Subject: A buoy that follows spilled oil

We run spill response and marine research along a busy coast, and we lose slicks at night and in fog. We need an autonomous buoy robot that stays with the oil and radios us its position and the wind. When it loses the slick, it should go down to 10 m, find the oil from below and come up underneath it. It should gain at least 1 m sideways for each metre that it rises. It must not stir up the slick.

At the surface it must tell water from heavy fuel oil a few millimetres thick. We would also like it to notice a thin sheen of light oil. The aerial's tip needs to be at least 0.5 m above the water.

Weed and loose rope are common here. They may stop the buoy but should not wreck it. If it sinks too deep, loses power or its controller hangs, it must come up by itself.

Our boat takes 3.0 m in length and 1.4 m across, and the davit crew accepts 140 kg drained. It is lifted from one hook with ordinary slings. We want five hours of work between charges from a 24 V supply, at an average draw of 60 W, and sealing to IP68.

We expect to order two a year. This is a middle-priced research tool: reliability comes before cost, but we cannot pay for luxuries. We know that you are a small marine instrument workshop, that moulds make no sense at this number, and that one fitter and a helper will build each buoy.

**Design reasoning**

**What moves it**

The buoy must sink, rise and travel sideways without churning the oil. A side thruster is the obvious choice. Pushing a 0.27 m hull with 2.2 m under water at 0.3 m/s takes ½ × 1025 × 0.3² × 0.6 m² ≈ 28 N, or 8 W at the water. Through a small propeller at 30% efficiency that is nearly half of the 60 W, and the blades would chop up the slick and wind in rope. I let buoyancy do most of the work instead: the buoy rises with its fins tilted and glides, though too steeply to do without thrusters on the way up. Over the 33 s of a 10 m rise they take only 28 × 33 / 3600 = 0.3 Wh.

For buoyancy I weigh an oil bladder with a pump against a piston open to the sea. The bladder needs a reservoir of the same volume inside, and a valve that never creeps. A piston is its own gauge. With a 180 mm bore and 300 mm stroke it sweeps 7.6 litres, so ±3.9 kg about neutral.

**Shape and weight**

An upright hull suits the aerial, the sensor in the waterline and the view upward. I use 270 mm aluminium tube with a 5 mm wall. At the seals 4.5 mm is left, and at 20 m the hoop stress is 0.2 × 135 / 4.5 = 6 MPa, so joints and handling set the wall, not depth.

Sealing the full length would add over 20 litres in the tail, and over 20 kg of ballast to sink it. The 600 mm tail tube is therefore flooded. A foam collar, 350 mm across, gives about 17 kg of lift high up; the drop weight and trim discs sit low. I estimate the centre of gravity over 150 mm below the centre of buoyancy, to be confirmed at trim.

My opening budget was 110 kg. The buoy displaces 119 litres at mid-stroke, so at neutral it weighs 119 × 1.025 = 122 kg.

**The piston against the sea**

The sea pushes with 1025 × 9.81 × 0.02545 = 256 N for each metre. At 10 m that is 2.6 kN, and with seal friction and a slight vacuum in the hull I allow 3.3 kN. A geared 24 V motor gives 8 N m at 75 rpm. Through a Tr20 × 4 screw at 33% efficiency that is 2π × 8 × 0.33 / 0.004 = 4.1 kN, rated 4 kN, at 5 mm/s. Two opposed 7202 B bearings take the thrust. The screw locks itself, so holding the piston costs no current and needs no brake.

The margin runs out at 10 + 700 / 256 = 12.7 m. The buoy therefore dives only 1 kg heavy, 40 mm past neutral. I estimate 0.26 m/s, and a turn within 2.5 m.

**Four fins, two motors**

The upper fins work as two pairs at right angles, which steers in any direction with two drives. The crank of one pair passes above the centre and the other below, so both axes lie in one plane.

Water loads are small; rope is the real load. I allow 200 N on a trailing edge 50 mm behind the pivot: 10 N m. Each 2 N m gear motor drives a 30:1 worm at about 29% efficiency, giving 2 × 30 × 0.29 = 17 N m at 22 degrees a second. The worm wheel is listed for 14, so the driver stops at about 1.2 A, not the motor's 1.7: 17 × 1.2 / 1.7 = 12 N m, between the rope's 10 and the wheel's 14. The 29% is an estimate, so the limit is set by the torque measured at the fin. The worm holds the fins without a brake. If the limit fails and all 17 N m goes to the far fin, its key bears on 9.5 × 2 mm of the crank: 17,000 / 7.5 / 19 ≈ 120 MPa, which 304 stainless carries, as it yields near 200; the wheel would be over its 14, and must then be checked for damage. The same 200 N at a fin's tip bends the 20 mm stub with 200 × 470 = 94 N m, or 121 MPa; 316 yields near 200.

Each stub, with its bearing, bush and two lip seals, is a cartridge that draws out sideways. On two of the four the top cap must come off first, to loosen the worm wheel's set screw. The fins are milled PVC, 30 mm thick, which leaves 5 mm on each side of the stub. The rope's 200 N at the tip is 85 N m at the middle of the 90 mm that the stub reaches in, so the stub's ends press on that wall with 6 × 85,000 / 90² = 63 N a millimetre. Taken as a strip clamped 20 mm apart, a 2 mm wall would see 63 × 20 / 12 × 6 / 2² = 158 MPa and tear; 5 mm sees 25 MPa, about half of what PVC yields at. Four fixed HDPE fins sit on the tail.

**Feeling for oil**

A black acetal drum, 76 mm across, turns in the waterline at 30 rpm. A spring of 5 mN m a radian tows it, and its lag measures drag. One millimetre of 5 Pa s oil gives 4π × 5 × 3.14 × 0.038² × 0.001 = 0.28 mN m, or 3.3 degrees. The drum's bearings stick by an estimated 0.3 degrees.

A motor seal on the drum's side of the spring would drown that signal. So the drum hangs over its sealed motor tube as a diving bell, and only two dry ceramic bearings rub between shaft and drum. Past 22 degrees a dog drives the drum directly, so a clot cannot overstrain the spring. That is reached at about 7 mm of such oil; beyond it the drum says "thick oil", not how thick. Two pods, one on each side, give two readings.

**Seeing from below**

One camera on the hull would have the hull in its view. Four cameras stand on bent arms near the bottom of the sealed hull, tilted 25 degrees outward, each with a lamp. White discs on rods hang above two of them as references. Held fast, a 6 mm glass fibre rod would snap at about 13 N m, which is some 20 N of rope at the disc. Each rod therefore hangs from a rubber foot, 20 mm across, that folds through a right angle at an estimated 3 N m.

**Coming home without help**

An 8.6 kg steel weight hangs on an electric holding magnet. It weighs 7.5 kg in water and the piston can take away at most 3.9, so 3.6 kg of lift remains wherever the piston has stopped. The magnet's current passes a pressure switch that opens at 18 m and a transistor that the controller must hold on. A flat battery, a blown fuse or a watchdog reset also drops the weight. A 0.2 mm stainless shim keeps residual magnetism from holding it. On deck a pin through two guard legs carries the weight.

**Building two a year**

Nearly everything is turned, milled or laser-cut. The dome is printed nylon, because a mould for two is absurd and GPS signals must pass through it.

The fin drive cannot be set up at the bottom of a closed tube. I build it in a stack of rings and decks, clamped by twelve M6 rods, with the electronics rack hanging below. The whole head is wired on the bench. Two screwed looms join it to the hull, and each carries 450 mm of spare length so that the head lifts clear.

Order: piston, cylinder and drive on the bottom cap; batteries; hull tubes; tail; then the head, collar, pods, mast, cameras and fins. The weight and its pin go on last. Each sealed tube joint has two O-rings, twelve screws and a pin that lets it close one way only. For service a drum lifts off once the lid over it, its cap and the spring's middle screw are out.

Gear motors, bearings, seals, connectors, sensors and the two 12 V, 18 Ah lead batteries are bought. Outside leads run to moulded plugs and are tied to posts, arms and tail. The batteries can give off hydrogen, so the hull is purged with air during charging and a catalyst takes the rest.

**Check against the request**

- Length 2.72 m of 3.0, fins about 1.22 m across of 1.4: met.
- Mass about 122 kg drained, of 140: met as drawn; 18 kg are left for the thrusters, any larger batteries and the spreader bar.
- Depth 10 m: the piston has the force by calculation, but the turn takes an estimated 2.5 m of the 2.7 m left before its rating is reached; to be tested.
- Finding oil from below: to be tested, above all at night, when it depends on the four lamps.
- Position and wind by radio: to be tested.
- Staying with the oil: missed above about 3 m/s of wind. A slick drifts through the water at about 3% of the wind; a dive that gains 10 m takes 190 / 5 = 38 s to draw the piston in from right out, and 10 / 0.26 + 33 = 71 s to sink and rise: 10 / 109 = 0.09 m/s. The thrusters must also run level below the oil, for how long is still to be worked out.
- Five hours: 60 × 5 = 300 Wh from 432 Wh nominal at 24 V: not shown. Lead gives less at 2.5 A, in cold water and with age. If the maker's curves leave under 300 / 432 = 69%, the batteries must grow.
- Heavy oil: to be tested. Thin sheen of light oil: missed; its drag disappears in bearing friction. Seeing it takes an ultraviolet fluorescence sensor: is that worth its price to you?
- Glide: missed. At 0.3 m/s up and sideways the hull needs 28 N; the four upper fins give at most about ½ × 1025 × 0.42² × 0.17 m² = 15 N. It needs two shrouded thrusters that stop well below the oil and have gained the last metres' share sideways by then, their size and rope guards still to be worked out.
- Aerial: with the piston right out, water should stand half way up the drums, which leaves 0.57 m to the tip, of 0.5 asked: met in still water, to be confirmed at trim.
- Self-rescue: 3.6 kg to spare; release to be tested. It fails if the crew leaves the launch pin in. A line from the pin to the boat's rail therefore comes with the buoy: slack until the buoy floats, it pulls the pin out as the buoy drifts off; to be tried, since the line must clear the lower fins and a camera arm.
- Rope and weed: missed for a hard pull on an upper fin. There is no slip clutch, but the driver holds a stall to about 12 N m, under the worm wheel's listed 14. It can't limit a rope's pull on the locked worm: past 14 / 0.05 = 280 N on the trailing edge the wheel needs a weak link, which I have yet to design. The upper fins have 5 mm of PVC on each side of their stubs, and the rods of the white discs fold at their rubber feet. Short stalls only; to be tested.
- Not stirring the slick: no propellers at the surface, only slow drums and fins; to be tested in oil.
- Lifting: the eyes stand 170 mm from the axis, outside the dome's 145 mm rim. At twice its share of the weight a lug sees 1,200 × 76 / 1,350 = 68 MPa, and 6061-T6 yields near 275. Straight from the hook, the sling legs would have to be 3 m long for their centre lines to pass the rim by 12 mm, so a bought spreader bar, rated for 250 kg, comes with the buoy. It holds two slings 340 mm apart, which pass the rim by 170 − 145 = 25 mm. They are 0.7 m long, as the aerial's tip stands about 0.5 m above the eyes. Met by calculation.
- IP68: to be tested, first by vacuum.
- Two a year without moulds: met. Price: not costed; that comes before release. One fitter and a helper: not shown; the head goes on 1.92 m up, so its hoist and the hours need planning.

Two compromises remain. Ashore the buoy tips at about 7 degrees on its foot, so it needs a cradle or the hook; a cradle with straps comes with it. The wind sensor sits under the dome, between four posts, and needs calibrating there.

The model that follows has neither the thrusters nor the sheen sensor, nor the worm wheels' weak link, the spreader bar, the pin's line and the cradle; the thrusters and the weak link must be in before I release it.

design.py (build123d, millimetres) builds the pieces and their assembly, and ends with product, the parts list, where each made piece names the folder of its shop programs. Its other words: bodies: what moves as one, the first standing still; joins: how the copies of a body hold; joints: a tree, each at 0 in the pose drawn; couples: gears, screws, belts and cables; cables: drawn only; order: each copy with the way it comes from, and how far; show: about six seconds of the product at work; yearly: how many are made in a year; spec: the ratings, loads, sizes and flows of such a product; drives: what moves each axis; balances: it walks, flies, swims or balances; unit: two parts of one bought reducer or screw. Part 1 of 5:

FILE: design.py
"""SOTAB 1: an upright buoy that dives by a piston, looks up for spilled oil and steers into it with four fins."""

import math

from build123d import *


def polar(r, angle):
    return r * math.cos(math.radians(angle)), r * math.sin(math.radians(angle))


def around(r, count, start=0):
    return [polar(r, start + 360 * k / count) for k in range(count)]


def turned(points, *angles):
    """The points, turned about the origin by each of the angles."""
    return [polar(math.hypot(x, y), math.degrees(math.atan2(y, x)) + a) for a in angles for x, y in points]


# Threads and fits
PITCH = {2.5: 0.45, 3: 0.5, 4: 0.7, 5: 0.8, 6: 1, 8: 1.25, 10: 1.5, 12: 1.75}
CORE = {2.5: 2.05, 3: 2.5, 4: 3.3, 5: 4.2, 6: 5, 8: 6.8, 10: 8.5}  # tap drills
CLEAR = {2.5: 2.9, 3: 3.4, 4: 4.5, 5: 5.5, 6: 6.6, 8: 9}
SINK = 2.24  # head of a countersunk screw, in diameters (ISO 10642)
PORT, PORT_PITCH = 11.11, 1.27  # 7/16-20 UNF, for bulkhead connectors
G14, G14_PITCH = 13.16, 1.337  # G1/4 pressure port
FINE = 1.5  # pitch of the large fine threads
PLAY = 0.1  # off a spigot's diameter (H8/f7)
SLIP = 0.04  # off a shaft that slides into a reamed hub
SEAT_PRESS, SMALL_SEAT_PRESS, JOURNAL_PRESS = 0.02, 0.01, 0.01  # bearing seats N7, under 30 mm M7; journals k5
EDGE, LEAD_IN = 0.5, 0.8
TOMMY = 4  # cross hole for the bar that tightens a round post
GLAND = {1.78: (1.3, 2.4), 2.62: (2, 3.6), 3.53: (2.7, 4.8), 5.33: (4.3, 7.1)}  # O-ring cord: depth and width of its static groove (ISO 3601-2)
QUARTERS = (0, 90, 180, 270)

# Heights above the foot
LENGTH = 2720
TAIL_Z = 200
BAND_Z, BAND_H = 800, 110
JOINT_Z, JOINT_H = 1210, 80
NECK_Z, NECK_H = 1920, 20
RING_H, DECK_T = 60, 10
STACK_Z = NECK_Z + NECK_H
RACK_DECK_Z = STACK_Z + RING_H
DRIVE_DECK_Z = RACK_DECK_Z + DECK_T + RING_H
FIN_Z = DRIVE_DECK_Z + DECK_T + RING_H / 2
CAP_Z = FIN_Z + RING_H / 2
LOWER_TUBE_L = JOINT_Z - BAND_Z - BAND_H
UPPER_TUBE_L = NECK_Z - JOINT_Z - JOINT_H
TAIL_L = BAND_Z - TAIL_Z

# Hull and its joints
HULL_D = 270
HULL_WALL, TAIL_WALL = 5, 4
SEAT_D, SPIGOT_L = 261, 50
LAND_D, LAND_L = 264, 17  # the screws stand on a wider land, so that no seal passes their holes
SPIGOT_GROOVES = (24, 35)  # from the shoulder
SPIGOT_BORE, SPIGOT_RELIEF, SPIGOT_RELIEF_L = 230, 242, 28
HULL_SCREWS, HULL_SCREW_AT, HULL_THREAD = 12, 11, 10.5
HULL_SCREW_ANGLES = [15 + 360 * k / HULL_SCREWS for k in range(HULL_SCREWS)]
TAIL_SPIGOT_D, TAIL_SPIGOT_L = LAND_D - 2 * PLAY, 22
FLAT_R = 131  # flats for the arms and the connectors
JOINT_TURN, JOINT_FLAT_H, JOINT_PORT_Y = 10, 28, 22
JOINT_RECESS_L = 84  # lightens the ring between its two rows of screws
CHARGE_ANGLE, RELEASE_ANGLE, PURGE_ANGLE, SERVICE_FLAT_H = 45, 135, 225, 36  # each on a flat of its own
INDEX_ANGLE, INDEX_HOLE, INDEX_SLOT, INDEX_SLOT_L = 90, 9, 4.4, 15  # a pin and a slot let each sealed joint shut one way only
PRY_W, PRY_H, PRY_CORNER = 16, 4, 2  # notches for two levers that part a sealed joint
FLOAT_D, FLOAT_Z, FLOAT_L, FLOAT_GAP, FLOAT_EDGE = 350, 1430, 470, 2, 12
FLOAT_BORE, FLOAT_LAND = HULL_D + 0.2, 106
FLOAT_ANGLES = [a + 45 for a in QUARTERS]  # a seam runs down the front

# Tail, ballast and guard
TAIL_FLANGE, TAIL_FLOOR, BALLAST_SEAT, FLOOD_D, FLOOD_AT = 8, 12, 236, 44, around(58, 4)
BALLAST_D, BALLAST_BORE, BALLAST_T, BALLAST_N, BALLAST_SCREW_L = 234, 188, 3, 6, 50  # discs are added or taken off to trim it, with screws to suit
FOOT_D, FOOT_BORE, FOOT_T, FOOT_LUG = 300, 264, 8, 26
LEG_D, LEG_R, LEG_THREAD = 16, 104, 21
LEG_L = TAIL_Z - TAIL_FLANGE - FOOT_T
LEG_AT = around(LEG_R, 4)
ANODE_D, ANODE_H, ANODE_SEAT, ANODE_AT = 50, 16, 10, around(90, 2, 45)
MAGNET_D, MAGNET_H, MAGNET_THREAD, MAGNET_LEAD_Z, MAGNET_LEAD_ANGLE = 65, 35, 15, 10, 110  # holds the drop weight for as long as it has current
RELEASE_SHIM = (50, 63, 0.2)  # DIN 988, non-magnetic: across its gap the magnet holds about 550 N with current and under 5 N without
WEIGHT_D, WEIGHT_H, WEIGHT_RECESS, WEIGHT_PLAY, WEIGHT_FOOT_EDGE = 140, 75, 6, 1, 10
WEIGHT_Z = TAIL_Z - TAIL_FLANGE - MAGNET_H - RELEASE_SHIM[2]
# On deck and under the crane the weight lies on a pin through two legs, whether the buoy is on or off. A line to the boat's rail draws the pin once the buoy floats, and it goes back before the buoy swings inboard
PIN_D, PIN_DROP, PIN_ANGLE, PIN_LEG_HOLE, PIN_WEIGHT_HOLE = 8, 20, 90, 8.2, 10
PIN_SAG = 0.3  # the weight's wide hole lies low on the pin, so that the magnet has to lift it no further than this
WEIGHT_HOLE_Z = -PIN_DROP - (PIN_WEIGHT_HOLE - PIN_D) / 2 + PIN_SAG
PIN_TIP, PIN_BALL, PIN_BALL_OUT, PIN_COLLAR, PIN_HEAD, PIN_RING, PIN_WIRE = 8.5, 3, 0.65, (12, 2.5), 11.5, 25, 1.8
PIN_GRIP, PIN_Z = 2 * LEG_R + LEG_D, WEIGHT_Z - PIN_DROP

# Fins: chord, thickness, depth of the parallel part and tail radius
FIN_TURN = 45
UPPER_FIN, UPPER_FIN_ROOT, UPPER_FIN_L, FIN_PIVOT = (90, 30, 52, 6), 140, 470, 40
LOWER_FIN, LOWER_FIN_ROOT, LOWER_FIN_L, LOWER_FIN_Z = (140, 20, 85, 5), 135.5, 380, 560

# Cleats on both sides of a lower fin, from the hull's axis
CLEAT_T, CLEAT_BEND, CLEAT_W, CLEAT_END, CLEAT_TOE, CLEAT_BOLT_X, CLEAT_HOLES = 6, 9, 75, 195, 12, 175, (-22.5, 22.5)
CLEAT_ANGLE = 16  # where its foot touches the tail
CLEAT_DROP = (LOWER_FIN[1] / 2 + LOWER_FIN[2]) / 2  # its middle, below the nose
CLEAT_HEEL, CLEAT_FOOT = HULL_D / 2 + CLEAT_T + CLEAT_BEND, LOWER_FIN[1] / 2 + CLEAT_T + CLEAT_BEND  # the bend's centre, from the hull's axis and the fin's middle
CLEAT_KNEE = (CLEAT_HEEL - polar(CLEAT_FOOT, CLEAT_ANGLE)[1]) / math.cos(math.radians(CLEAT_ANGLE))
CLEAT_RUN = -turned([(CLEAT_KNEE, CLEAT_FOOT)], -CLEAT_ANGLE)[0][1]  # from the bend to the foot's screws

# Ring stack
RING_D, RING_BORE, FIN_RING_BORE = 244, 228, 204
LIP_H, LIP_WALL = 5, 4
TIE_R, TIES, TIE_L, TIE_THREAD = 128, 12, 232, 13
TIE_OFF_PITCH = 5  # the rear rod stands aside, so that the plates stack one way only
TIE_AT = [polar(TIE_R, a + TIE_OFF_PITCH * (a == INDEX_ANGLE)) for a in range(0, 360, 360 // TIES)]
NECK_BORE = RING_BORE - 2 * LIP_WALL - 4
DECK_HOLE, LEAD_HOLE, MOTOR_HOLE = 40, 18, 48
RING_DOWEL_AT = [polar(114.5, 90)]  # keeps the wheels in line with the worms
CAP_BOSS_D, CAP_BOSS_H, CAP_PILOT_H = 228, 12, 3
CAP_H = DECK_T + CAP_BOSS_H
CAP_POCKET_D, CAP_POCKET_H = 120, 10  # lightens it from below
PORT_R = 86
PORTS = {"GPS": 113, "left pod": 157, "radio": 203, "wind": 247, "switch": 270, "right pod": 293}
PORT_AT = [polar(PORT_R, a) for a in PORTS.values()]
VENT_AT = polar(PORT_R, 90)
PURGE_AT = polar(82, 30)
EYE_R = 170  # outside the dome's rim, so that the slings run clear of it
LUG_W, LUG_T, LUG_HEEL, LUG_SCREW_AT, LUG_THREAD = 34, 18, 60, [(x, 0) for x in (70, 94)], 14.5

# Fin drive, along a pair's axis from the hull's
PAIRS = (FIN_TURN, FIN_TURN - 90)
FIN_RANGE = 45
STUB_D, STUB_END_D, STUB_X, STUB_TIP = 20, 15, 26, 230
TANG_SCREWS, TANG_THREAD, TANG_SEAT, TANG_SEAT_D, TANG_HOLE = (175, 215), 11.5, 8.4, 10.5, 10.1
TANG_SOCKET = STUB_TIP - UPPER_FIN_ROOT + 2
STUB_KEY, STUB_KEY_L, STUB_KEY_SEAT, STUB_KEY_WAY, STUB_KEY_X = 5, 36, 4.5, 9.8, 48  # DIN 6885: floors of the keyways, from the axis
HUB_D, HUB_X, HUB_END, BEARING_X = 28, 42, 56, 74
COLLAR_D, COLLAR_X, END_FLOAT = 25, 71, 1  # the wheel stands against one stub's collar; the float lies at the other's
HUB_SET_X, HUB_DOWEL_D, HUB_DOWEL_Y = 49, 3, (-10.75, 10.75)
SPRING_PIN_WALL, SPRING_PIN_CHAMFER, SPRING_PIN_SLOT = 0.6, 0.6, 0.36  # ISO 8752, as fitted
CRANK_BAR_W, CRANK_BAR_NEAR, CRANK_BAR_FAR = 14, 12, 22
BOSS_D = 25
FIN_BEARING, FIN_SEAL = (20, 42, 12), (20, 35, 7)  # 6004; DIN 3760
CARTRIDGE_D, CARTRIDGE_FLAT, CARTRIDGE_SQUARE, CARTRIDGE_T, CARTRIDGE_END = 48, 117, 54, 8, 133
CARTRIDGE_WEB_D, CARTRIDGE_GROOVE, CARTRIDGE_THREAD, CARTRIDGE_CORNER = 34, 108, 9.5, 6
CARTRIDGE_SCREW_AT = [(x, y) for x in (-21, 21) for y in (-21, 21)]
SEAL_X, BUSH_D, BUSH_L, BUSH_T, BUSH_PRESS, BUSH_PLAY = 92, 42, 26, 6.5, 0.1, 0.25
MODULE, TEETH, WHEEL_FACE, BACKLASH, PRESSURE = 1.5, 30, 12, 0.12, 20
WORM_PITCH_D, WORM_L, WORM_NECK_D, WORM_HUB_D, WORM_TOP, WORM_SET_Z, WORM_BORE_L = 19.5, 26, 14.5, 15.6, 17, -25, 16
WORM_LEAD = math.pi * MODULE
WORM_PHASE = -WORM_LEAD / 4  # the groove on +x, so that a tooth faces the wheel
WHEEL_D = 49  # outside the throat
WORM_AT = (HUB_END + WHEEL_FACE / 2, (MODULE * TEETH + WORM_PITCH_D) / 2)
WORM_BEARING, WORM_RELIEF, WORM_SHIM = (12, 24, 6), 20, (17, 23.9, 0.5)  # 7901, face to face, tight on the worm and sliding in seats of H7; DIN 988, 24 d12 outside, chosen to leave 0.05 of end float
WORM_FOOT = WORM_SHIM[2] - RING_H / 2  # the worm's lower shoulder
BRACKET_W, BRACKET_T, BRACKET_NEAR, BRACKET_FAR, BRACKET_CORNER, BRACKET_SINK, BRACKET_SINK_D = 28, 7.5, 17, 32, 6, 8.5, 11
BRACKET_SCREW_AT = (0, (BRACKET_NEAR + BRACKET_FAR) / 2)
BRACKET_DOWEL_AT = [(x, BRACKET_SCREW_AT[1]) for x in (-8, 8)]
BRACKET_SLOT = (5, 4.02)  # the first dowel places the bracket; the second stands in this slot, and only keeps it from turning
DOWEL_D, DOWEL_L, DOWEL_HOLE = 4, 12, 7
FIN_STOP, WING_PAD, LEVER_FLAT = 50, (11, 18), 6  # at that angle a wing of the lever lands flat on the deck
LIMIT_AT = [(-46.5, side * sum(WING_PAD) / 2) for side in (-1, 1)]
LIMIT_D, LIMIT_PITCH, LIMIT_L, LIMIT_SUNK, LIMIT_GAP = 8, 1, 30, 0.5, 1
ENCODER_D, ENCODER_RIM, READER_T, READER_NEAR, READER_FAR, READER_H = 40.7, 10, 9, 20.6, 43, 38
READER_X = -HUB_END - ENCODER_RIM + READER_T / 2
READER_SCREW_AT = [(READER_X, y) for y in (27, 38)]


# Gear motors: diameter, gearbox, can, encoder; shaft, its flat and the flat's length (or a key), shaft length; boss, its height; bolt circle, thread, depth
def motor_sizes(**sizes):
    return {**sizes, "holes": around(sizes["pcd"] / 2, 4, 45), "long": sizes["gear"] + sizes["can"] + sizes["encoder"]}


FIN_MOTOR = motor_sizes(d=42, gear=46, can=67, encoder=14, shaft=8, flat=7, cut=15, out=20, boss=25, boss_h=2, pcd=35, thread=4, deep=7)
PISTON_MOTOR = motor_sizes(d=56, gear=61.5, can=100, encoder=18, shaft=12, out=32, boss=32, boss_h=4, pcd=44, thread=5, deep=10)
POD_MOTOR = motor_sizes(d=22, gear=21.7, can=32, encoder=0, shaft=4, flat=3.5, cut=8, out=12, boss=12, boss_h=2, pcd=17, thread=2.5, deep=4)

# Head
POST_D, POST_L, POST_STUD, POST_THREAD = 10, 276, 10, 13
POST_AT = around(TIE_R, 4, 75)
DOME_PLATE_Z = CAP_Z + DECK_T + POST_L
DOME_PLATE_D, DOME_PLATE_T, DOME_PLATE_BORE, DOME_PLATE_HUB, DOME_SPOKE = 284, 5, 236, 84, 20
DOME_D, DOME_RIM_D, DOME_RIM_T, DOME_LIP, DOME_RISE = 260, 290, 10, 6, 7
DOME_WALL, DOME_PAD_D, DOME_PAD_T, DOME_VENT, DOME_VENT_AT = 3, 42, 6, 5, [(0, 26)]
DOME_TOP = DOME_RISE + DOME_D / 2 - 1
DOME_SCREW_AT = around(137.5, 8, 7.5)
DOME_Z = DOME_PLATE_Z + DOME_PLATE_T
ANTENNA_D, ANTENNA_L, ANTENNA_STUD = 24, LENGTH - DOME_Z - DOME_TOP, 16
ANTENNA_STUD_D, ANTENNA_HOLE, ANTENNA_FOOT_D = 25, 25.5, 32  # its moulded plug passes the dome's hole and the nut
GPS_D, GPS_H, GPS_SCREW_AT = 80, 34, around(30, 3)
PEDESTAL_D, PEDESTAL_H, PEDESTAL_FOOT_D, PEDESTAL_FOOT_T = 84, 70, 116, 8
PEDESTAL_BORE, PEDESTAL_TOP, PEDESTAL_SLOT, PEDESTAL_SLOT_H, PEDESTAL_THREAD = 56, 16, 24, 42, 10  # the plug passes the slot
PEDESTAL_SCREW_AT = around(50, 4, 45)
WIND_D, WIND_NECK, WIND_CONE, WIND_H, WIND_STUD_D, WIND_STUD_L = 150, 24, 62, 86, 44, 14
WIND_SCREW_ANGLES, WIND_SCREW_DROP, WIND_THREAD = (70, 180, 290), 8, 12  # uneven, so that its north lies one way only
WIND_DECK_D, WIND_DECK_T, WIND_GAP, WIND_ROOF_T, WIND_STRUT_D = 132, 8, 74, 10, 6

# Viscosity pods, from the bracket's top. A drum turns in the waterline, and oil drags on its outside; its motor stands inside it, in a sealed tube.
# The drum is a diving bell: its air keeps water and oil off its bore, bearings and spring down to 20 m. It rides on two bearings of its own and is towed by
# a spring of 5 mN m a radian, outside the seal, so that only its drag winds the spring. Past 22 degrees either way a dog on the shaft drives it instead.
# Dog and drum each carry a magnet, and the two pass two Hall switches together: the time between them is the lag, and a run backward gives its zero.
# At 30 rpm, 1 mm of heavy fuel oil of 5 Pa s gives 3.3 degrees; water gives 0.01 for each mm that it wets, 0.9 right under, and the bearings stick by 0.3 at most.
POD_X, POD_BRACKET_T, POD_BRACKET_W = 240, 6, 56
POD_Z = DRIVE_DECK_Z + DECK_T + POD_BRACKET_T
POD_BRACKET_SCREW_AT = [polar(129, a) for a in (-8, 8)]
POD_FLANGE_D, POD_BASE_T, POD_LID_Z, POD_LID_T = 102, 12, 109, 3
POD_NECK_D, POD_NECK_L, POD_FOOT_D, POD_FOOT_T = 46, 48, 56, 8
PILLAR_D, PILLAR_AT, PILLAR_STUD, PILLAR_THREAD = 7, around(46.5, 4, 45), 8, 9
PILLAR_L = POD_LID_Z - POD_BASE_T
DRUM_D, DRUM_GAP = 76, 6  # too wide a gap to hold water or oil
DRUM_Z, DRUM_H = POD_BASE_T + DRUM_GAP, PILLAR_L - 2 * DRUM_GAP
POD_TUBE_D, POD_TUBE_TOP, POD_BORE, POD_FLOOR, POD_WELL_D, POD_WELL_Z = 62, 55, 44, 34, 26, -33
POD_WAIST_D, POD_WAIST_TOP = 38, 30  # holds the bell's store of air, and keeps clear of the water at its rim
POD_MOUNT_AT, POD_PORT_Z, POD_PORT_FLAT, POD_PORT_SEAT = around(37, 3), -26, 21, 22
POD_HEAD_T, POD_SPIGOT_L, POD_GROOVE, POD_POCKET_D, POD_WEB_D, POD_WEB_T = 12, 10, 3, 24, 13, 2
POD_HEAD_SCREW_AT, POD_HEAD_THREAD, POD_HEAD_SINK, POD_HEAD_SINK_D = around(26.5, 4), 9, 3.5, 6
POD_PLATE_D, POD_PLATE_T, POD_PLATE_AT, POD_PLATE_THREAD = 42, 3, around(16, 3), 6
POD_BEARING, POD_SEAL = (8, 19, 6), (8, 16, 7)  # 698, a sliding fit on the shaft; DIN 3760
POD_MOTOR_Z, POD_HEAD_TOP = POD_TUBE_TOP - POD_SPIGOT_L - POD_PLATE_T, POD_TUBE_TOP + POD_HEAD_T
POD_SEAL_Z = POD_HEAD_TOP - POD_SEAL[2]
POD_BEARING_Z = POD_SEAL_Z - POD_WEB_T - POD_BEARING[2]
ROTOR_D, ROTOR_Z, ROTOR_BORE_L, ROTOR_SET_Z, ROTOR_FLAT, ROTOR_FLAT_D = 11, 45.5, 9, 49, 3.5, 4
DRUM_BORE, DRUM_CEILING, DRUM_WEB_D, DRUM_CHAMBER_D, DRUM_CHAMBER_H = 72, POD_HEAD_TOP + 2, 11, 44, 6
DRUM_CAP_T, DRUM_CAP_SPIGOT, DRUM_CAP_BORE, DRUM_CAP_GROOVE, DRUM_CAP_SCREW_AT, DRUM_THREAD = 3.5, 5.5, 37, 1.5, around(30, 3), 8
DRUM_CAP_Z = DRUM_Z + DRUM_H - DRUM_CAP_T
ROTOR_END = DRUM_CAP_Z - DRUM_CHAMBER_H  # level with the floor of the spring's chamber
DOG_T, DOG_W, DOG_HUB_D, DOG_POCKET, DOG_POCKET_CORNER = 5, 8, 16, (44, 20, 6), 4
DOG_SET_Z = DRUM_CEILING + DOG_T / 2
DRUM_BEARING, DRUM_PRESS, DRUM_END_FLOAT = (6, 13, 3.5), 0.05, 0.2  # 686; they lie between the shaft's shoulder and a washer on its end
DRUM_BEARINGS_Z = (DRUM_CEILING + DOG_POCKET[2] + EDGE, ROTOR_END - DRUM_END_FLOAT - DRUM_BEARING[2])
SPRING_WIRE, SPRING_EYE, SPRING_COILS, SPRING_WASHER = 0.5, 2, (3, 4, 5.5, 7, 8.5, 13), (3.2, 7, 0.5)  # radii of its eyes and half coils; ISO 7089 M3
SPRING_ENDS_AT = [(0, 0), (2 * (sum(SPRING_COILS[::2]) - sum(SPRING_COILS[1::2])), 0)]
SPRING_Z = ROTOR_END + SPRING_WASHER[2]
HALL_D, HALL_L, HALL_WALL, MARK_R, MARK_H, HALL_TURN = 4, 12, 3, 16, 5, 75  # the switches and the magnets that trip them
MARK_AT = around(MARK_R, 4)[:2]  # on the dog, and on the drum
HALL_AT, HALL_Z = turned(MARK_AT, HALL_TURN), POD_HEAD_TOP - HALL_WALL

# White targets under the pods, in view of the cameras
ROD_D, ROD_L, ROD_SOCKET = 6, 600, 12
ROD_FOOT_D, ROD_FOOT_L = 20, 44  # of rubber; the 20 between its two sockets fold when a rope pulls at the rod
TARGET_D, TARGET_T, TARGET_HUB_D, TARGET_H = 76, 10, 20, 16

# Camera arms, cameras and lamps
ARM_T, ARM_W, ARM_Z, ARM_TAB, ARM_KNEE, ARM_TILT, ARM_SEAT = 6, 64, 808, 72, 292, 25, 66
ARM_FLAT_H = ARM_TAB + 4
ARM_BEND, ARM_HOLE = 9, 30
ARM_SCREW_AT = [(y, z) for y in (-18, 18) for z in (36, 52)]
LAMP_X, LAMP_D, LAMP_H, LAMP_STUD = 215, 44, 70, 18
CAMERA_D, CAMERA_H, CAMERA_FLANGE_D, CAMERA_FLANGE_T = 98, 72, 116, 12
CAMERA_BORE, CAMERA_FLOOR, CAMERA_MOUNT_AT, CAMERA_MOUNT_THREAD = 86, 15, around(36, 3), 9.5
WINDOW_D, WINDOW_T, WINDOW_SPIGOT, WINDOW_GROOVE = 96, 6, 9, 2.5
WINDOW_SEAT_D, WINDOW_PRY = 92, 2  # a step under the rim takes two plastic levers
BEZEL_T, BEZEL_BORE, BEZEL_SCREW_AT = 10, 78, around(53.5, 6, 30)
CCD_SIDE, CCD_SCREW_AT, CCD_THREAD = 42, [(x, y) for x in (-17, 17) for y in (-17, 17)], 7

# Bottom cap and buoyancy unit
SKIRT_BORE, SKIRT_H, CYLINDER_STOP, LEDGE_H, LEDGE_BORE = 244, 68, 90, 100, 172
AIR_HOLE, AIR_HOLE_Z = 8, 61
BORE, STROKE, OVERRUN = 180, 300, 2
CYLINDER_D, CYLINDER_SEAT, CYLINDER_GROOVE = 192, 190, 8
PISTON_H, PISTON_D = 64, 179.4
CYLINDER_L = PISTON_H + STROKE + 2 * OVERRUN
CYLINDER_Z = BAND_Z + CYLINDER_STOP - CYLINDER_L
PISTON_Z = BAND_Z + CYLINDER_STOP - OVERRUN - STROKE / 2  # its top, at mid-stroke
BAND_GROOVES, BAND_W, BAND_ROOT = (4, 41), 10, 177
PISTON_GLAND = (4.7, 7.1)  # for a sliding 5.33 ring: 12% squeeze, and room to swell in oil
PISTON_GROOVES, WIPER_GROOVE, WIPER_W, WIPER_ROOT = (18.5, 30), 55, 5, 172
PISTON_POCKET_D, PISTON_POCKET_H, PISTON_POCKET_AT = 44, 52, around(58, 4, 45)
END_RING_D, END_RING_BORE, END_RING_T, END_RING_SEAT = 228, 164, 12, 8
END_RING_VENT, END_RING_VENT_Z, END_RING_VENTS = 5, -4, (30, 150, 270)
STAY_AT, STAY_L, STAY_IN, STAY_THREAD = around(104, 6), 385, 14, 16
SCREEN_T, SCREEN_HOLE, SCREEN_MESH, SCREEN_RINGS = 1.5, 44, 10, ((36, 12), (54, 18), (72, 24))
SCREW_D, SCREW_LEAD, SCREW_L = 20, 4, 368  # Tr20 x 4
NUT_D, NUT_L, NUT_FLANGE_D, NUT_FLANGE_T, NUT_SCREW_AT, NUT_THREAD = 32, 44, 55, 12, around(22, 6, 30), 10
SHEATH_D, SHEATH_BORE, SHEATH_L, SHEATH_SEAT, SHEATH_THREAD, SHEATH_NOSE, SHEATH_LAND = 36, 24, 315, 17, 14, 27, 5
PLUG_D, PLUG_L = 26, 12
GUIDE_TURN, GUIDE_D, GUIDE_L, GUIDE_STUD, GUIDE_THREAD, GUIDE_FLATS, GUIDE_FLAT_L = 20, 16, 340, 16, 18, 14, 12
GUIDE_AT, GUIDE_BUSH = around(64, 2), (16, 18, 12, 24, 1)
FLAG_D, FLAG_T, FLAG_THREAD = 37, 6, 12
SWITCH_POST, SWITCH_POST_L, SWITCH_POST_AT, SWITCH_POST_THREAD = 16, 333, (64, 30), 10
POT_AT, POT_D, POT_L, POT_NOSE, POT_ROD_L, POT_THREAD = (0, -64), 18, 340, 12, 335, 12
HEAD_Z, HEAD_T, HEAD_RECESS, HEAD_HOLE = BAND_Z + LEDGE_H, 12, 2, 28
SWITCH_POST_HOLES = [PISTON_Z + GUIDE_L + FLAG_T / 2 + s * STROKE / 2 - HEAD_Z - HEAD_T for s in (-1, 1)]
HEAD_SCREW_AT, HEAD_THREAD = around(103, 6, 15), 10
HEAD_AIR_D, HEAD_AIR_AT, LEAK_AT = 24, [(-48, y) for y in (-48, 48)], (48, -50)
SENSOR_R, SENSOR_ANGLES, SENSOR_D, SENSOR_H, SENSOR_FLATS, SENSOR_NOTCH = 104, (150, 330, 210), 18, 50, 19, 26
SENSOR_ROOM = 30  # for a deep socket
SENSOR_AT = [polar(SENSOR_R, a) for a in SENSOR_ANGLES]
THRUST_BEARING, THRUST_SHOULDER = (15, 35, 11), 30  # 7202 B
HOUSING_Z = HEAD_Z + HEAD_T - HEAD_RECESS
HOUSING_D, HOUSING_H, HOUSING_BORE, HOUSING_FLOOR, HOUSING_PILOT, HOUSING_PILOT_H = 84, 90, 50, 28, 60, 3
HOUSING_SCREW_AT, HOUSING_WINDOW = around(35.5, 4, 45), 14
MOTOR_PLATE_T, MOTOR_PLATE_SINK, MOTOR_PLATE_SINK_D = 12, 7, 10
LOCK_THREAD_END, SCREW_END = 34, 60
COUPLING_D, COUPLING_Z, COUPLING_L, COUPLING_SETS = 28, 36, 56, (12, 42)
KEY, KEY_L, KEY_SEAT, KEY_WAY, KEY_FROM_END = 4, 20, 3.5, 7.8, 12  # DIN 6885: floors of the keyways, from the axis

# Battery and rack
COLUMN_D, COLUMN_L, COLUMN_STUD, COLUMN_THREAD = 16, 353, 12, 14
COLUMN_AT = [(92, 0), (0, 85), (-92, 0), (0, -85)]
TRAY_Z = HEAD_Z + HEAD_T + COLUMN_L
BATTERY, BATTERY_CORNER, TERMINAL_Z, TERMINAL_IN = (167, 76, 181), 6, (24, 157), 14  # 12 V 18 Ah, on its end
TRAY_T, TRAY_POCKET, TRAY_WALL, TRAY_EAR, TRAY_R, TRAY_PLAY = 12, 4, 5, 20, 114, 0.5
BATTERY_Z = TRAY_Z + TRAY_T - TRAY_POCKET
BATTERY_STUD_L = 220
FUSE_X, FUSE_BOX, FUSE_EAR = 60, (14, 40, 18), 4
FUSE_SCREW_AT = [(FUSE_X, y) for y in (-26, 26)]
CATALYST_D, CATALYST_H, CATALYST_AT = 30, 14, (-55, 0)
RACK_D, RACK_T, RACK_HOLE, RACK_ROD_R, RACK_EAR, RACK_ROD_L = 172, 3, 56, 88, 20, 480  # the leads run between the ears
RACK_ROD_AT = around(RACK_ROD_R, 4, 45)
LOOM_Y, LOOM_FLANGE, LOOM_SHELL, LOOM_SCREW_X, LOOM_BACK, LOOM_NOSE = 66, (67, 15.4, 1), (55, 12), 30.55, 4, (52.4, 10.8, 6)  # D-sub, shell size 5
LOOM_SHROUD, LOOM_EAR, LOOM_HOOD, JACK_FLATS, JACK_THREAD = 0.8, 4, (52, 18, 24), 5, 5
LOOM_MATED = LOOM_FLANGE[2] + LOOM_NOSE[2]  # the plug's flange, under the shelf
LOOM_AT = [(0, side * LOOM_Y) for side in (1, -1)]
LOOM_SCREW_AT = [(side * LOOM_SCREW_X, 0) for side in (-1, 1)]
SPACER_D, SPACER_WALL, SPACER_L = 10, 1.5, 110
SHELF_Z = [RACK_DECK_Z - (k + 1) * (SPACER_L + RACK_T) for k in range(4)]
BOARD_T, BOARD_LIFT, BOARD_MARGIN, BOARD_HOLE, BOARD_CORNER = 1.6, 10, 5, 3.2, 3
LARGE_BOARD, SMALL_BOARD, DRIVER_X = (130, 100), (40, 100), (-45, 0, 45)
LARGE_HOLES, SMALL_HOLES = ([(a * (w / 2 - BOARD_MARGIN), b * (h / 2 - BOARD_MARGIN)) for a in (-1, 1) for b in (-1, 1)] for w, h in (LARGE_BOARD, SMALL_BOARD))
SHELF_HOLES = [(x0 + x, y) for x0 in DRIVER_X for x, y in SMALL_HOLES]
SOCKET_H = 10
# Keyed sockets: x, y and the way the row of pins lies
POWER_SOCKETS = {
    "battery": (55, 22, 90), "charge": (44, 42, 0), "switch": (-46, -42, 0), "control": (-57, -24, 90), "computer": (-57, -6, 90),
    "drive A": (6, -41, 0), "drive B": (18, -41, 0), "drive C": (42, -41, 0), "release": (-58, 22, 90), "depth switch": (-58, 33, 90),
    "lamp 1": (-8, 42, 0), "lamp 2": (-20, 42, 0), "lamp 3": (-32, 42, 0), "lamp 4": (-44, 42, 0),
}
DRIVER_SOCKETS = {"supply": (0, -36, 0), "motor": (0, 25, 0), "signal": (0, 37, 0)}
CONTROL_SOCKETS = {
    "drive B": (44, 43, 0), "drive C": (26, 43, 0), "drive A": (8, 43, 0), "encoder A": (-9, 43, 0), "angle B": (-24, 43, 0), "limit B1": (-38, 43, 0),
    "limit B2": (-58, 32, 90), "left pod": (-58, 17, 90), "limit A1": (-58, 2, 90), "angle A": (-58, -12, 90), "supply": (-58, -29, 90), "limit A2": (58, 28, 90),
    "host": (-44, -43, 0), "position": (-31, -43, 0), "temperature": (-18, -43, 0), "leak": (-5, -43, 0), "right pod": (11, -43, 0), "encoder C": (28, -43, 0), "encoder B": (44, -43, 0),
    "limit C1": (58, -14, 90), "limit C2": (58, 0, 90), "depth": (58, 14, 90),
}
COMPUTER_SOCKETS = {
    "camera 1": (56, 14), "camera 2": (-12, 42), "camera 3": (-56, -14), "camera 4": (12, -42),
    "GPS": (-34, 42), "wind": (-30, -42), "supply": (-56, 8), "host": (-10, -42), "radio": (56, -14),
}
RADIO_H = 16

# Bulkhead connectors and their plugs
STEM_L, CONNECTOR_HEX, CONNECTOR_HEX_H, CONNECTOR_D, CONNECTOR_H = 15, 17, 7, 16, 19
SIX_CONTACTS, TWO_CONTACTS, COAXIAL = around(4, 6)[:5] + [(0, 0)], [polar(4, a) for a in (30, 150)], [(0, 0)]  # keyed by their patterns
SLEEVE_OUT, SLEEVE_FROM, SLEEVE_TO, BOOT_Z, BOOT_L, STRAIGHT_L = 20, 9, 22, 29, 26, 52

ABOVE, BELOW = (Align.CENTER, Align.CENTER, Align.MIN), (Align.CENTER, Align.CENTER, Align.MAX)
FLIP, OUTWARD = Rot(180, 0, 0), Rot(0, 90, 0)


def radial(angle, r, z, y=0):
    """A place on the side of a round piece: its z points outward, its x down."""
    return Rot(0, 0, angle) * Pos(r, y, z) * OUTWARD


def on(points, z, down=False):
    """Places on a level face, looking up or down."""
    return [Pos(x, y, z) * FLIP if down else Pos(x, y, z) for x, y in points]


def profile(*corners):
    """The half section of a turned piece, from corners (diameter, z) or (diameter, z, chamfer)."""
    with BuildSketch(Plane.XZ) as half:
        with BuildLine():
            Polyline(*[(c[0] / 2, c[1]) for c in corners], close=True)
        make_face()
        for d, z, size in (c for c in corners if len(c) == 3):
            chamfer(half.vertices().sort_by_distance((d / 2, z, 0))[0], size)
    return half.sketch


def groove(root, z, width):
    """The section of an outside groove that runs up from z (down, for a negative width)."""
    return profile((root, z), (root + 12, z), (root + 12, z + width), (root, z + width))


def ring_groove(bore, cord, z, way=1):
    """The groove of an O-ring that seals in that bore."""
    return groove(bore - 2 * GLAND[cord][0], z, way * GLAND[cord][1])


def drilled(d, depth, places):
    with Locations(*places):
        Cylinder(d / 2, depth, align=BELOW, mode=Mode.SUBTRACT)


def tapped(d, depth, places):
    """Blind threads; the tap drill goes two pitches deeper."""
    drilled(d, depth, places)
    drilled(CORE[d], depth + 2 * PITCH[d], places)


def sunk(d, depth, places):
    """Clearance holes for countersunk screws."""
    drilled(CLEAR[d], depth, places)
    with Locations(*[place * Pos(0, 0, EDGE) for place in places]):
        Cone(d / 2, SINK * d / 2 + EDGE, (SINK - 1) * d / 2 + EDGE, align=BELOW, mode=Mode.SUBTRACT)


def eased(d, places):
    """Chamfers on the mouths of holes."""
    with Locations(*places):
        Cone(d / 2, d / 2 + LEAD_IN, LEAD_IN, align=BELOW, mode=Mode.SUBTRACT)


def tommy_hole(across, z, d=TOMMY):
    drilled(d, across, [radial(0, across / 2, z)])


def key_seat(z, floor=KEY_SEAT, length=KEY_L, wide=KEY, angle=0):
    with BuildSketch() as seat:
        SlotOverall(length, wide)
    return radial(angle, floor, z) * seat.sketch


def hull_flat(high):
    """What the mill takes for a flat on +x: a slot across the hull, with the edges of both shoulders broken."""
    half, over = high / 2, HULL_D / 2 - FLAT_R + EDGE
    with BuildPart() as flat:
        with BuildSketch(Plane.XZ):
            Polygon((FLAT_R, -half), (FLAT_R + over, -half - over), (FLAT_R + over, half + over), (FLAT_R, half), align=None)
        extrude(amount=HULL_D / 4, both=True)
        rim, clear = HULL_D - 2 * EDGE, HULL_D + 2 * EDGE
        revolve(profile((0, -half), (rim, -half), (clear, -half - 2 * EDGE), (clear, half + 2 * EDGE), (rim, half), (0, half)), mode=Mode.INTERSECT)
    return flat.part


def hull_screws(z, r=HULL_D / 2):
    return [radial(a, r, z) for a in HULL_SCREW_ANGLES]


def index_pins(*heights):
    return [radial(INDEX_ANGLE, (LAND_D - PLAY) / 2, z) for z in heights]


def hull_spigot(z, way):
    """Corners of a sealed spigot from its shoulder at z to its bore, with a 20 degree lead-in."""
    d, land, step, end = SEAT_D - PLAY, LAND_D - PLAY, z + way * LAND_L, z + way * SPIGOT_L
    inner = end - way * SPIGOT_RELIEF_L
    return [(HULL_D, z, EDGE), (land, z), (land, step, EDGE), (d, step), (d, end - way * 4), (d - 3, end), (SPIGOT_RELIEF, end, EDGE), (SPIGOT_RELIEF, inner + way * 6), (SPIGOT_BORE, inner)]


def stud(d, length):
    """Corners of a threaded end that hangs below z = 0, with its relief."""
    root, relief = d - 1.5 * PITCH[d], 2 * PITCH[d]
    return [(0, -length), (d, -length, 0.75 * PITCH[d]), (d, -relief), (root, -relief), (root, 0)]


# Guard, tail and hull


def make_foot_ring():
    with BuildPart() as ring:
        with BuildSketch() as plan:
            Circle(FOOT_D / 2)
            Circle(FOOT_BORE / 2, mode=Mode.SUBTRACT)
            with PolarLocations((LEG_R + FOOT_BORE / 2) / 2, 4):
                SlotCenterToCenter(FOOT_BORE / 2 - LEG_R, FOOT_LUG)
            fillet([v for v in plan.vertices() if abs(math.hypot(v.X, v.Y) - FOOT_BORE / 2) < 0.01], FOOT_T)
        extrude(amount=FOOT_T)
        sunk(8, FOOT_T, on(LEG_AT, 0, down=True))
    return ring.part


def make_guard_leg():
    with BuildPart() as leg:
        revolve(profile((0, 0), (LEG_D, 0, EDGE), (LEG_D, LEG_L, EDGE), (0, LEG_L)))
        tapped(8, LEG_THREAD, [Pos(0, 0, LEG_L), FLIP])
        drilled(PIN_LEG_HOLE, LEG_D, [radial(PIN_ANGLE, LEG_D / 2, PIN_Z - FOOT_T)])
    return leg.part


def make_tail_plate():
    floor = TAIL_FLOOR - TAIL_FLANGE
    with BuildPart() as plate:
        revolve(profile((CLEAR[8], -TAIL_FLANGE), (HULL_D, -TAIL_FLANGE, 3), (HULL_D, 0, EDGE), (TAIL_SPIGOT_D, 0), (TAIL_SPIGOT_D, TAIL_SPIGOT_L, 1),
                        (BALLAST_SEAT, TAIL_SPIGOT_L, 1), (BALLAST_SEAT, floor), (CLEAR[8], floor)))
        drilled(FLOOD_D, TAIL_FLOOR, on(FLOOD_AT, floor))
        drilled(CLEAR[8], TAIL_FLOOR, on(LEG_AT, floor))
        drilled(6, TAIL_FLOOR, on(ANODE_AT, floor))
        drilled(6, 14, hull_screws(HULL_SCREW_AT, TAIL_SPIGOT_D / 2))
    return plate.part


def make_ballast_disc():
    with BuildPart() as disc:
        with BuildSketch():
            Circle(BALLAST_D / 2)
            Circle(BALLAST_BORE / 2, mode=Mode.SUBTRACT)
            with Locations(*LEG_AT):
                Circle(CLEAR[8] / 2, mode=Mode.SUBTRACT)
        extrude(amount=BALLAST_T)
    return disc.part


def make_drop_weight():
    """It hangs by the floor of a shallow, flared recess, on z = 0."""
    seat, foot = MAGNET_D + 2 * WEIGHT_PLAY, WEIGHT_RECESS - WEIGHT_H
    with BuildPart() as weight:
        revolve(profile((0, foot), (WEIGHT_D, foot, WEIGHT_FOOT_EDGE), (WEIGHT_D, WEIGHT_RECESS, 3), (seat + 2 * WEIGHT_RECESS, WEIGHT_RECESS), (seat, 0), (0, 0)))
        drilled(PIN_WEIGHT_HOLE, WEIGHT_D, [radial(PIN_ANGLE, WEIGHT_D / 2, WEIGHT_HOLE_Z)])
        eased(PIN_WEIGHT_HOLE, [radial(PIN_ANGLE + a, WEIGHT_D / 2, WEIGHT_HOLE_Z) for a in (0, 180)])
    return weight.part


def cleat_screws(r, z):
    """Places round the tail for the feet of the cleats, whose middles lie at z."""
    return [radial(a + side * CLEAT_ANGLE, r, z + dz) for a in QUARTERS for side in (1, -1) for dz in CLEAT_HOLES]


def both_ends(seat, length):
    """The section of a tube with the same seat at each end."""
    return profile(*seat, *[(d, length - z, *edge) for d, z, *edge in seat[::-1]])


def make_tail_tube():
    deep = TAIL_SPIGOT_L + 2
    with BuildPart() as tube:
        revolve(both_ends([(HULL_D - 2 * TAIL_WALL, deep), (LAND_D, deep), (LAND_D, 0, 1), (HULL_D, 0, EDGE)], TAIL_L))
        drilled(CLEAR[6], 6, cleat_screws(HULL_D / 2, LOWER_FIN_Z - CLEAT_DROP - TAIL_Z))
        drilled(CLEAR[6], 6, [Rot(0, 0, -FIN_TURN) * p for z in (HULL_SCREW_AT, TAIL_L - HULL_SCREW_AT) for p in hull_screws(z)])
    return tube.part


def fin_section(chord, thick, parallel, tail, nose):
    """A fin's section across x: a round nose on top at z = nose, parallel sides, and arcs that close on a round tail."""
    half, knee, centre = thick / 2, nose - parallel, nose - chord + tail
    sweep = ((knee - centre) ** 2 + half**2 - tail**2) / (thick - 2 * tail)
    y, z = tail * (sweep - half) / (sweep - tail), centre - tail * (knee - centre) / (sweep - tail)
    with BuildSketch(Plane.YZ) as section:
        with BuildLine():
            ThreePointArc((-half, nose - half), (0, nose), (half, nose - half))
            for side in (-1, 1):
                Line((side * half, nose - half), (side * half, knee))
                TangentArc((side * half, knee), (side * y, z), tangent=(0, -1))
            ThreePointArc((-y, z), (0, nose - chord), (y, z))
        make_face()
    return section.sketch


def fin_bolts(y):
    return [Pos(CLEAT_BOLT_X - LOWER_FIN_ROOT, y, dz - CLEAT_DROP) * Rot(-90, 0, 0) for dz in CLEAT_HOLES]


def make_lower_fin():
    with BuildPart() as fin:
        extrude(fin_section(*LOWER_FIN, 0), LOWER_FIN_L, dir=(1, 0, 0))
        drilled(CLEAR[6], LOWER_FIN[1], fin_bolts(LOWER_FIN[1] / 2))
    return fin.part


def make_fin_cleat():
    with BuildPart() as cleat:
        with BuildSketch(Plane.XZ):
            with BuildLine():
                leg = Line((CLEAT_END, CLEAT_T / 2), (CLEAT_KNEE, CLEAT_T / 2))
                knee = JernArc(leg @ 1, (-1, 0), CLEAT_BEND + CLEAT_T / 2, CLEAT_ANGLE - 90)
                PolarLine(knee @ 1, CLEAT_RUN + CLEAT_TOE, 90 + CLEAT_ANGLE)
            trace(line_width=CLEAT_T)
        extrude(amount=CLEAT_W / 2, both=True)
        drilled(CLEAR[6], CLEAT_T, on([(CLEAT_BOLT_X, y) for y in CLEAT_HOLES], CLEAT_T))
        drilled(CLEAR[6], CLEAT_T, [Pos(0, 0, -LOWER_FIN[1] / 2) * Rot(0, -CLEAT_ANGLE, 0) * radial(0, HULL_D / 2 + CLEAT_T, 0, y) for y in CLEAT_HOLES])
    return cleat.part


def make_bottom_cap():
    arm_flat, air_holes = hull_flat(ARM_FLAT_H), [radial(a + 45, HULL_D / 2, AIR_HOLE_Z) for a in QUARTERS]
    with BuildPart() as cap:
        revolve(profile((SKIRT_BORE, -TAIL_SPIGOT_L, EDGE), (TAIL_SPIGOT_D, -TAIL_SPIGOT_L, 1), (TAIL_SPIGOT_D, 0), (HULL_D, 0, EDGE), *hull_spigot(BAND_H, 1),
                        (SPIGOT_BORE, LEDGE_H), (LEDGE_BORE, LEDGE_H, EDGE), (LEDGE_BORE, CYLINDER_STOP), (CYLINDER_SEAT, CYLINDER_STOP),
                        (CYLINDER_SEAT, SKIRT_H + 3), (CYLINDER_SEAT + 2, SKIRT_H), (SKIRT_BORE, SKIRT_H)))
        for z in SPIGOT_GROOVES:
            revolve(ring_groove(SEAT_D, 5.33, BAND_H + z), mode=Mode.SUBTRACT)
        with Locations(*[Location((0, 0, ARM_Z - BAND_Z + ARM_TAB / 2), a) for a in QUARTERS]):
            add(arm_flat, mode=Mode.SUBTRACT)  # seats of the camera arms
        drilled(6, 15, [radial(a, FLAT_R, ARM_Z - BAND_Z + z, y) for a in QUARTERS for y, z in ARM_SCREW_AT])
        drilled(AIR_HOLE, 16, air_holes)  # let the air out of the flooded tail
        eased(AIR_HOLE, air_holes)
        tapped(6, HULL_THREAD, hull_screws(BAND_H + HULL_SCREW_AT, (LAND_D - PLAY) / 2))
        drilled(6, 12, hull_screws(-HULL_SCREW_AT, TAIL_SPIGOT_D / 2))
        tapped(8, STAY_THREAD, on(STAY_AT, SKIRT_H, down=True))
        tapped(6, HEAD_THREAD, on(HEAD_SCREW_AT, LEDGE_H))
        drilled(SENSOR_ROOM, BAND_H + SPIGOT_L - LEDGE_H, on(SENSOR_AT, BAND_H + SPIGOT_L))
        drilled(G14, LEDGE_H - SKIRT_H, on(SENSOR_AT, LEDGE_H))
        drilled(DOWEL_D, INDEX_HOLE, index_pins(BAND_H + HULL_SCREW_AT))
    return cap.part


def tube_notches():
    """Angle and outline of the two pry notches and the index slot, centred on a tube's end."""
    with BuildSketch() as notch:
        RectangleRounded(2 * PRY_H, PRY_W, PRY_CORNER)
    with BuildSketch() as slot:
        SlotOverall(2 * INDEX_SLOT_L, INDEX_SLOT)
    return [(INDEX_ANGLE, notch.face()), (INDEX_ANGLE, slot.face()), (INDEX_ANGLE + 180, notch.face())]


def hull_tube(length):
    deep = SPIGOT_L + 2
    with BuildPart() as tube:
        revolve(both_ends([(HULL_D - 2 * HULL_WALL, deep), (SEAT_D, deep), (SEAT_D, LAND_L + 5), (LAND_D, LAND_L + 1), (LAND_D, 0, 1), (HULL_D, 0, EDGE)], length))
        drilled(CLEAR[6], 8, hull_screws(HULL_SCREW_AT) + hull_screws(length - HULL_SCREW_AT))
        for angle, plan in tube_notches():
            for z in (0, length):
                mouth = radial(angle, HULL_D / 2 - EDGE, z) * plan
                extrude(mouth, EDGE - HULL_WALL, mode=Mode.SUBTRACT)
                extrude(mouth, 2 * EDGE, taper=-45, mode=Mode.SUBTRACT)  # breaks its edge
    return tube.part


def make_lower_tube():
    return hull_tube(LOWER_TUBE_L)


def make_upper_tube():
    return hull_tube(UPPER_TUBE_L)

def make_joint_ring():
    port_flat, service_flat = hull_flat(JOINT_FLAT_H), hull_flat(SERVICE_FLAT_H)
    with BuildPart() as ring:
        revolve(profile(*hull_spigot(0, -1)[::-1], *hull_spigot(JOINT_H, 1)))
        for z in SPIGOT_GROOVES:
            revolve(ring_groove(SEAT_D, 5.33, -z, -1), mode=Mode.SUBTRACT)
            revolve(ring_groove(SEAT_D, 5.33, JOINT_H + z), mode=Mode.SUBTRACT)
        drilled(SPIGOT_RELIEF, JOINT_RECESS_L, [Pos(0, 0, (JOINT_H + JOINT_RECESS_L) / 2)])
        with Locations(*[Location((0, 0, JOINT_H / 2), a) for a in QUARTERS]):
            add(port_flat, mode=Mode.SUBTRACT)  # seal faces of the connectors
        drilled(PORT, 22, [radial(a, FLAT_R, JOINT_H / 2, y) for a in QUARTERS for y in (-JOINT_PORT_Y, JOINT_PORT_Y)])
        for angle, d in ((CHARGE_ANGLE, PORT), (RELEASE_ANGLE, PORT), (PURGE_ANGLE, PLUG_D)):
            with Locations(Location((0, 0, JOINT_H / 2), angle)):
                add(service_flat, mode=Mode.SUBTRACT)
            drilled(d, 22, [radial(angle, FLAT_R, JOINT_H / 2)])
        drilled(DOWEL_D, INDEX_HOLE, [Rot(0, 0, -JOINT_TURN) * p for p in index_pins(-HULL_SCREW_AT, JOINT_H + HULL_SCREW_AT)])
        tapped(6, HULL_THREAD, [Rot(0, 0, -JOINT_TURN) * p for z in (-HULL_SCREW_AT, JOINT_H + HULL_SCREW_AT) for p in hull_screws(z, (LAND_D - PLAY) / 2)])
    return ring.part


def make_neck_ring():
    top = NECK_H + LIP_H
    with BuildPart() as ring:
        revolve(profile(*hull_spigot(0, -1)[::-1], (HULL_D, NECK_H, EDGE), (RING_BORE - PLAY, NECK_H), (RING_BORE - PLAY, top, EDGE), (NECK_BORE, top, EDGE),
                        (NECK_BORE, NECK_H - 4), (SPIGOT_BORE, NECK_H - 13)))
        for z in SPIGOT_GROOVES:
            revolve(ring_groove(SEAT_D, 5.33, -z, -1), mode=Mode.SUBTRACT)
        tapped(6, HULL_THREAD, hull_screws(-HULL_SCREW_AT, (LAND_D - PLAY) / 2))
        tapped(6, TIE_THREAD, on(TIE_AT, NECK_H))
        drilled(DOWEL_D, INDEX_HOLE, index_pins(-HULL_SCREW_AT))
    return ring.part


def make_float_stave():
    apex, reach = FLOAT_GAP / math.sqrt(2), FLOAT_D / 2
    with BuildPart() as stave:
        revolve(profile((FLOAT_BORE, 0), (FLOAT_D, 0, FLOAT_EDGE), (FLOAT_D, FLOAT_L, FLOAT_EDGE), (FLOAT_BORE, FLOAT_L)))
        with BuildSketch():  # a quarter of the collar, with two lands to lie on
            Polygon((FLOAT_LAND, apex - FLOAT_LAND), (reach + apex, -reach), (reach + apex, reach), (FLOAT_LAND, FLOAT_LAND - apex), align=None)
        extrude(amount=FLOAT_L, mode=Mode.INTERSECT)
    return stave.part


# Ring stack


def stack_section(bore):
    """A black ring, with a rebate for an O-ring in each end."""
    deep, wide = GLAND[3.53]
    top, rebate = RING_H / 2, bore + 2 * wide
    return profile((RING_D, -top, EDGE), (RING_D, top, EDGE), (rebate, top), (rebate, top - deep), (bore, top - deep, 0.3), (bore, deep - top, 0.3), (rebate, deep - top), (rebate, -top))


def deck_section(lower_bore, upper_bore):
    """A bright plate, with a lip on each side that centres a ring."""
    low, high, top = lower_bore - PLAY, upper_bore - PLAY, DECK_T + LIP_H
    inner_low, inner_high = lower_bore - 2 * LIP_WALL, upper_bore - 2 * LIP_WALL
    return profile((DECK_HOLE, 0, EDGE), (inner_low, 0), (inner_low, -LIP_H), (low, -LIP_H, EDGE), (low, 0), (HULL_D, 0, EDGE),
                   (HULL_D, DECK_T, EDGE), (high, DECK_T), (high, top, EDGE), (inner_high, top), (inner_high, DECK_T), (DECK_HOLE, DECK_T, EDGE))


def by_worm(points):
    """Points round a worm's axis, for both fin pairs, in the hull's frame."""
    return turned([(WORM_AT[0] + x, WORM_AT[1] + y) for x, y in points], *PAIRS)


def make_spacer_ring():
    with BuildPart() as ring:
        revolve(stack_section(RING_BORE))
    return ring.part


def make_rack_deck():
    with BuildPart() as deck:
        revolve(deck_section(RING_BORE, RING_BORE))
        drilled(CLEAR[6], DECK_T, on(TIE_AT, DECK_T))
        drilled(6, DECK_T, on(RACK_ROD_AT, DECK_T))
        drilled(LEAD_HOLE, DECK_T, on(PORT_AT, DECK_T))
        eased(LEAD_HOLE, on(PORT_AT, DECK_T) + on(PORT_AT, 0, down=True))
        drilled(MOTOR_HOLE, DECK_T, on(by_worm([(0, 0)]), DECK_T))
    return deck.part


def make_drive_deck():
    worms = by_worm([(0, 0)])
    with BuildPart() as deck:
        revolve(deck_section(RING_BORE, FIN_RING_BORE))
        drilled(CLEAR[6], DECK_T, on(TIE_AT, DECK_T))
        drilled(6, DECK_T, on(by_worm([BRACKET_SCREW_AT]), DECK_T))
        drilled(LEAD_HOLE, DECK_T, on(PORT_AT, DECK_T))
        eased(LEAD_HOLE, on(PORT_AT, DECK_T) + on(PORT_AT, 0, down=True))
        drilled(WORM_RELIEF, DECK_T, on(worms, DECK_T))
        drilled(WORM_BEARING[1], WORM_BEARING[2], on(worms, DECK_T))
        drilled(FIN_MOTOR["boss"] + PLAY, FIN_MOTOR["boss_h"] + EDGE, on(worms, 0, down=True))
        drilled(CLEAR[4], DECK_T, on(by_worm(FIN_MOTOR["holes"]), DECK_T))
        drilled(DOWEL_D, DOWEL_HOLE, on(by_worm(BRACKET_DOWEL_AT) + RING_DOWEL_AT, DECK_T))
        drilled(LIMIT_D, DECK_T, on(turned(LIMIT_AT, *PAIRS), DECK_T))
        drilled(3, DECK_T, on(turned(READER_SCREW_AT, *PAIRS), DECK_T))
        drilled(5, DECK_T, on(turned(POD_BRACKET_SCREW_AT, 0, 180), DECK_T))
    return deck.part


def make_fin_ring():
    ports = [radial(a, CARTRIDGE_FLAT, 0) for a in QUARTERS]
    with BuildPart() as ring:
        revolve(stack_section(FIN_RING_BORE))
        with Locations(*ports):
            Box(RING_H + 2, 80, 6, align=ABOVE, mode=Mode.SUBTRACT)
        drilled(CARTRIDGE_D, 22, ports)
        eased(CARTRIDGE_D, ports)
        drilled(DOWEL_D, DOWEL_HOLE, on(turned(RING_DOWEL_AT, -FIN_TURN), -RING_H / 2, down=True))
        tapped(4, CARTRIDGE_THREAD, [port * Pos(x, y) for port in ports for x, y in CARTRIDGE_SCREW_AT])
    return ring.part


def make_top_cap():
    spigot, pilot = FIN_RING_BORE - PLAY, PEDESTAL_BORE - 2 * PLAY
    with BuildPart() as cap:
        revolve(profile((0, -LIP_H), (spigot, -LIP_H, EDGE), (spigot, 0), (HULL_D, 0, EDGE), (HULL_D, DECK_T, EDGE), (CAP_BOSS_D, DECK_T), (CAP_BOSS_D, CAP_H, 2),
                        (pilot, CAP_H), (pilot, CAP_H + CAP_PILOT_H, EDGE), (0, CAP_H + CAP_PILOT_H)))
        drilled(CAP_POCKET_D, CAP_POCKET_H, [Pos(0, 0, -LIP_H) * FLIP])
        drilled(CLEAR[6], DECK_T, on(TIE_AT, DECK_T))
        drilled(6, DECK_T, on(POST_AT, DECK_T))
        drilled(PORT, CAP_H + LIP_H, on(PORT_AT + [VENT_AT], CAP_H))
        drilled(PLUG_D, CAP_H + LIP_H, on([PURGE_AT], CAP_H))
        tapped(8, LUG_THREAD, on(turned(LUG_SCREW_AT, 0, 180), CAP_H))  # blind, over a floor of 10
        tapped(5, PEDESTAL_THREAD, on(turned(PEDESTAL_SCREW_AT, PORTS["wind"]), CAP_H))
    return cap.part


def lug_plan():
    with BuildSketch() as plan:
        with Locations((LUG_HEEL, 0)):
            Rectangle(EYE_R - LUG_HEEL, LUG_W, align=(Align.MIN, Align.CENTER))
        fillet(plan.vertices().group_by(Axis.X)[0], 4)
        with Locations((EYE_R, 0)):
            Circle(LUG_W / 2)
    return plan.sketch


def make_lifting_lug():
    with BuildPart() as lug:
        extrude(lug_plan(), LUG_T)
        drilled(CLEAR[8], LUG_T, on(LUG_SCREW_AT, LUG_T))
        drilled(10, LUG_T, [Pos(EYE_R, 0, LUG_T)])
    return lug.part


# Fin drive. Round pieces lie along z, at their distance from the hull's axis.


def make_cartridge():
    body, face = CARTRIDGE_D - PLAY / 2, CARTRIDGE_FLAT + CARTRIDGE_T
    seat, seat_end = FIN_BEARING[1] - SEAT_PRESS, BEARING_X + FIN_BEARING[2]
    with BuildPart() as cartridge:
        with BuildSketch(Plane.XY.offset(CARTRIDGE_FLAT)):
            RectangleRounded(CARTRIDGE_SQUARE, CARTRIDGE_SQUARE, CARTRIDGE_CORNER)
            Circle(BUSH_D / 2, mode=Mode.SUBTRACT)
        extrude(amount=CARTRIDGE_T)
        revolve(profile((seat, BEARING_X, EDGE), (body, BEARING_X, 1), (body, face), (BUSH_D, face), (BUSH_D, CARTRIDGE_END, EDGE), (FIN_SEAL[1], CARTRIDGE_END, 1),
                        (FIN_SEAL[1], SEAL_X), (CARTRIDGE_WEB_D - 6, SEAL_X), (CARTRIDGE_WEB_D - 6, seat_end + 1), (CARTRIDGE_WEB_D, seat_end + 1), (CARTRIDGE_WEB_D, seat_end), (seat, seat_end)))
        revolve(ring_groove(CARTRIDGE_D, 2.62, CARTRIDGE_GROOVE), mode=Mode.SUBTRACT)
        drilled(CLEAR[4], CARTRIDGE_T, on(CARTRIDGE_SCREW_AT, face))
    return cartridge.part
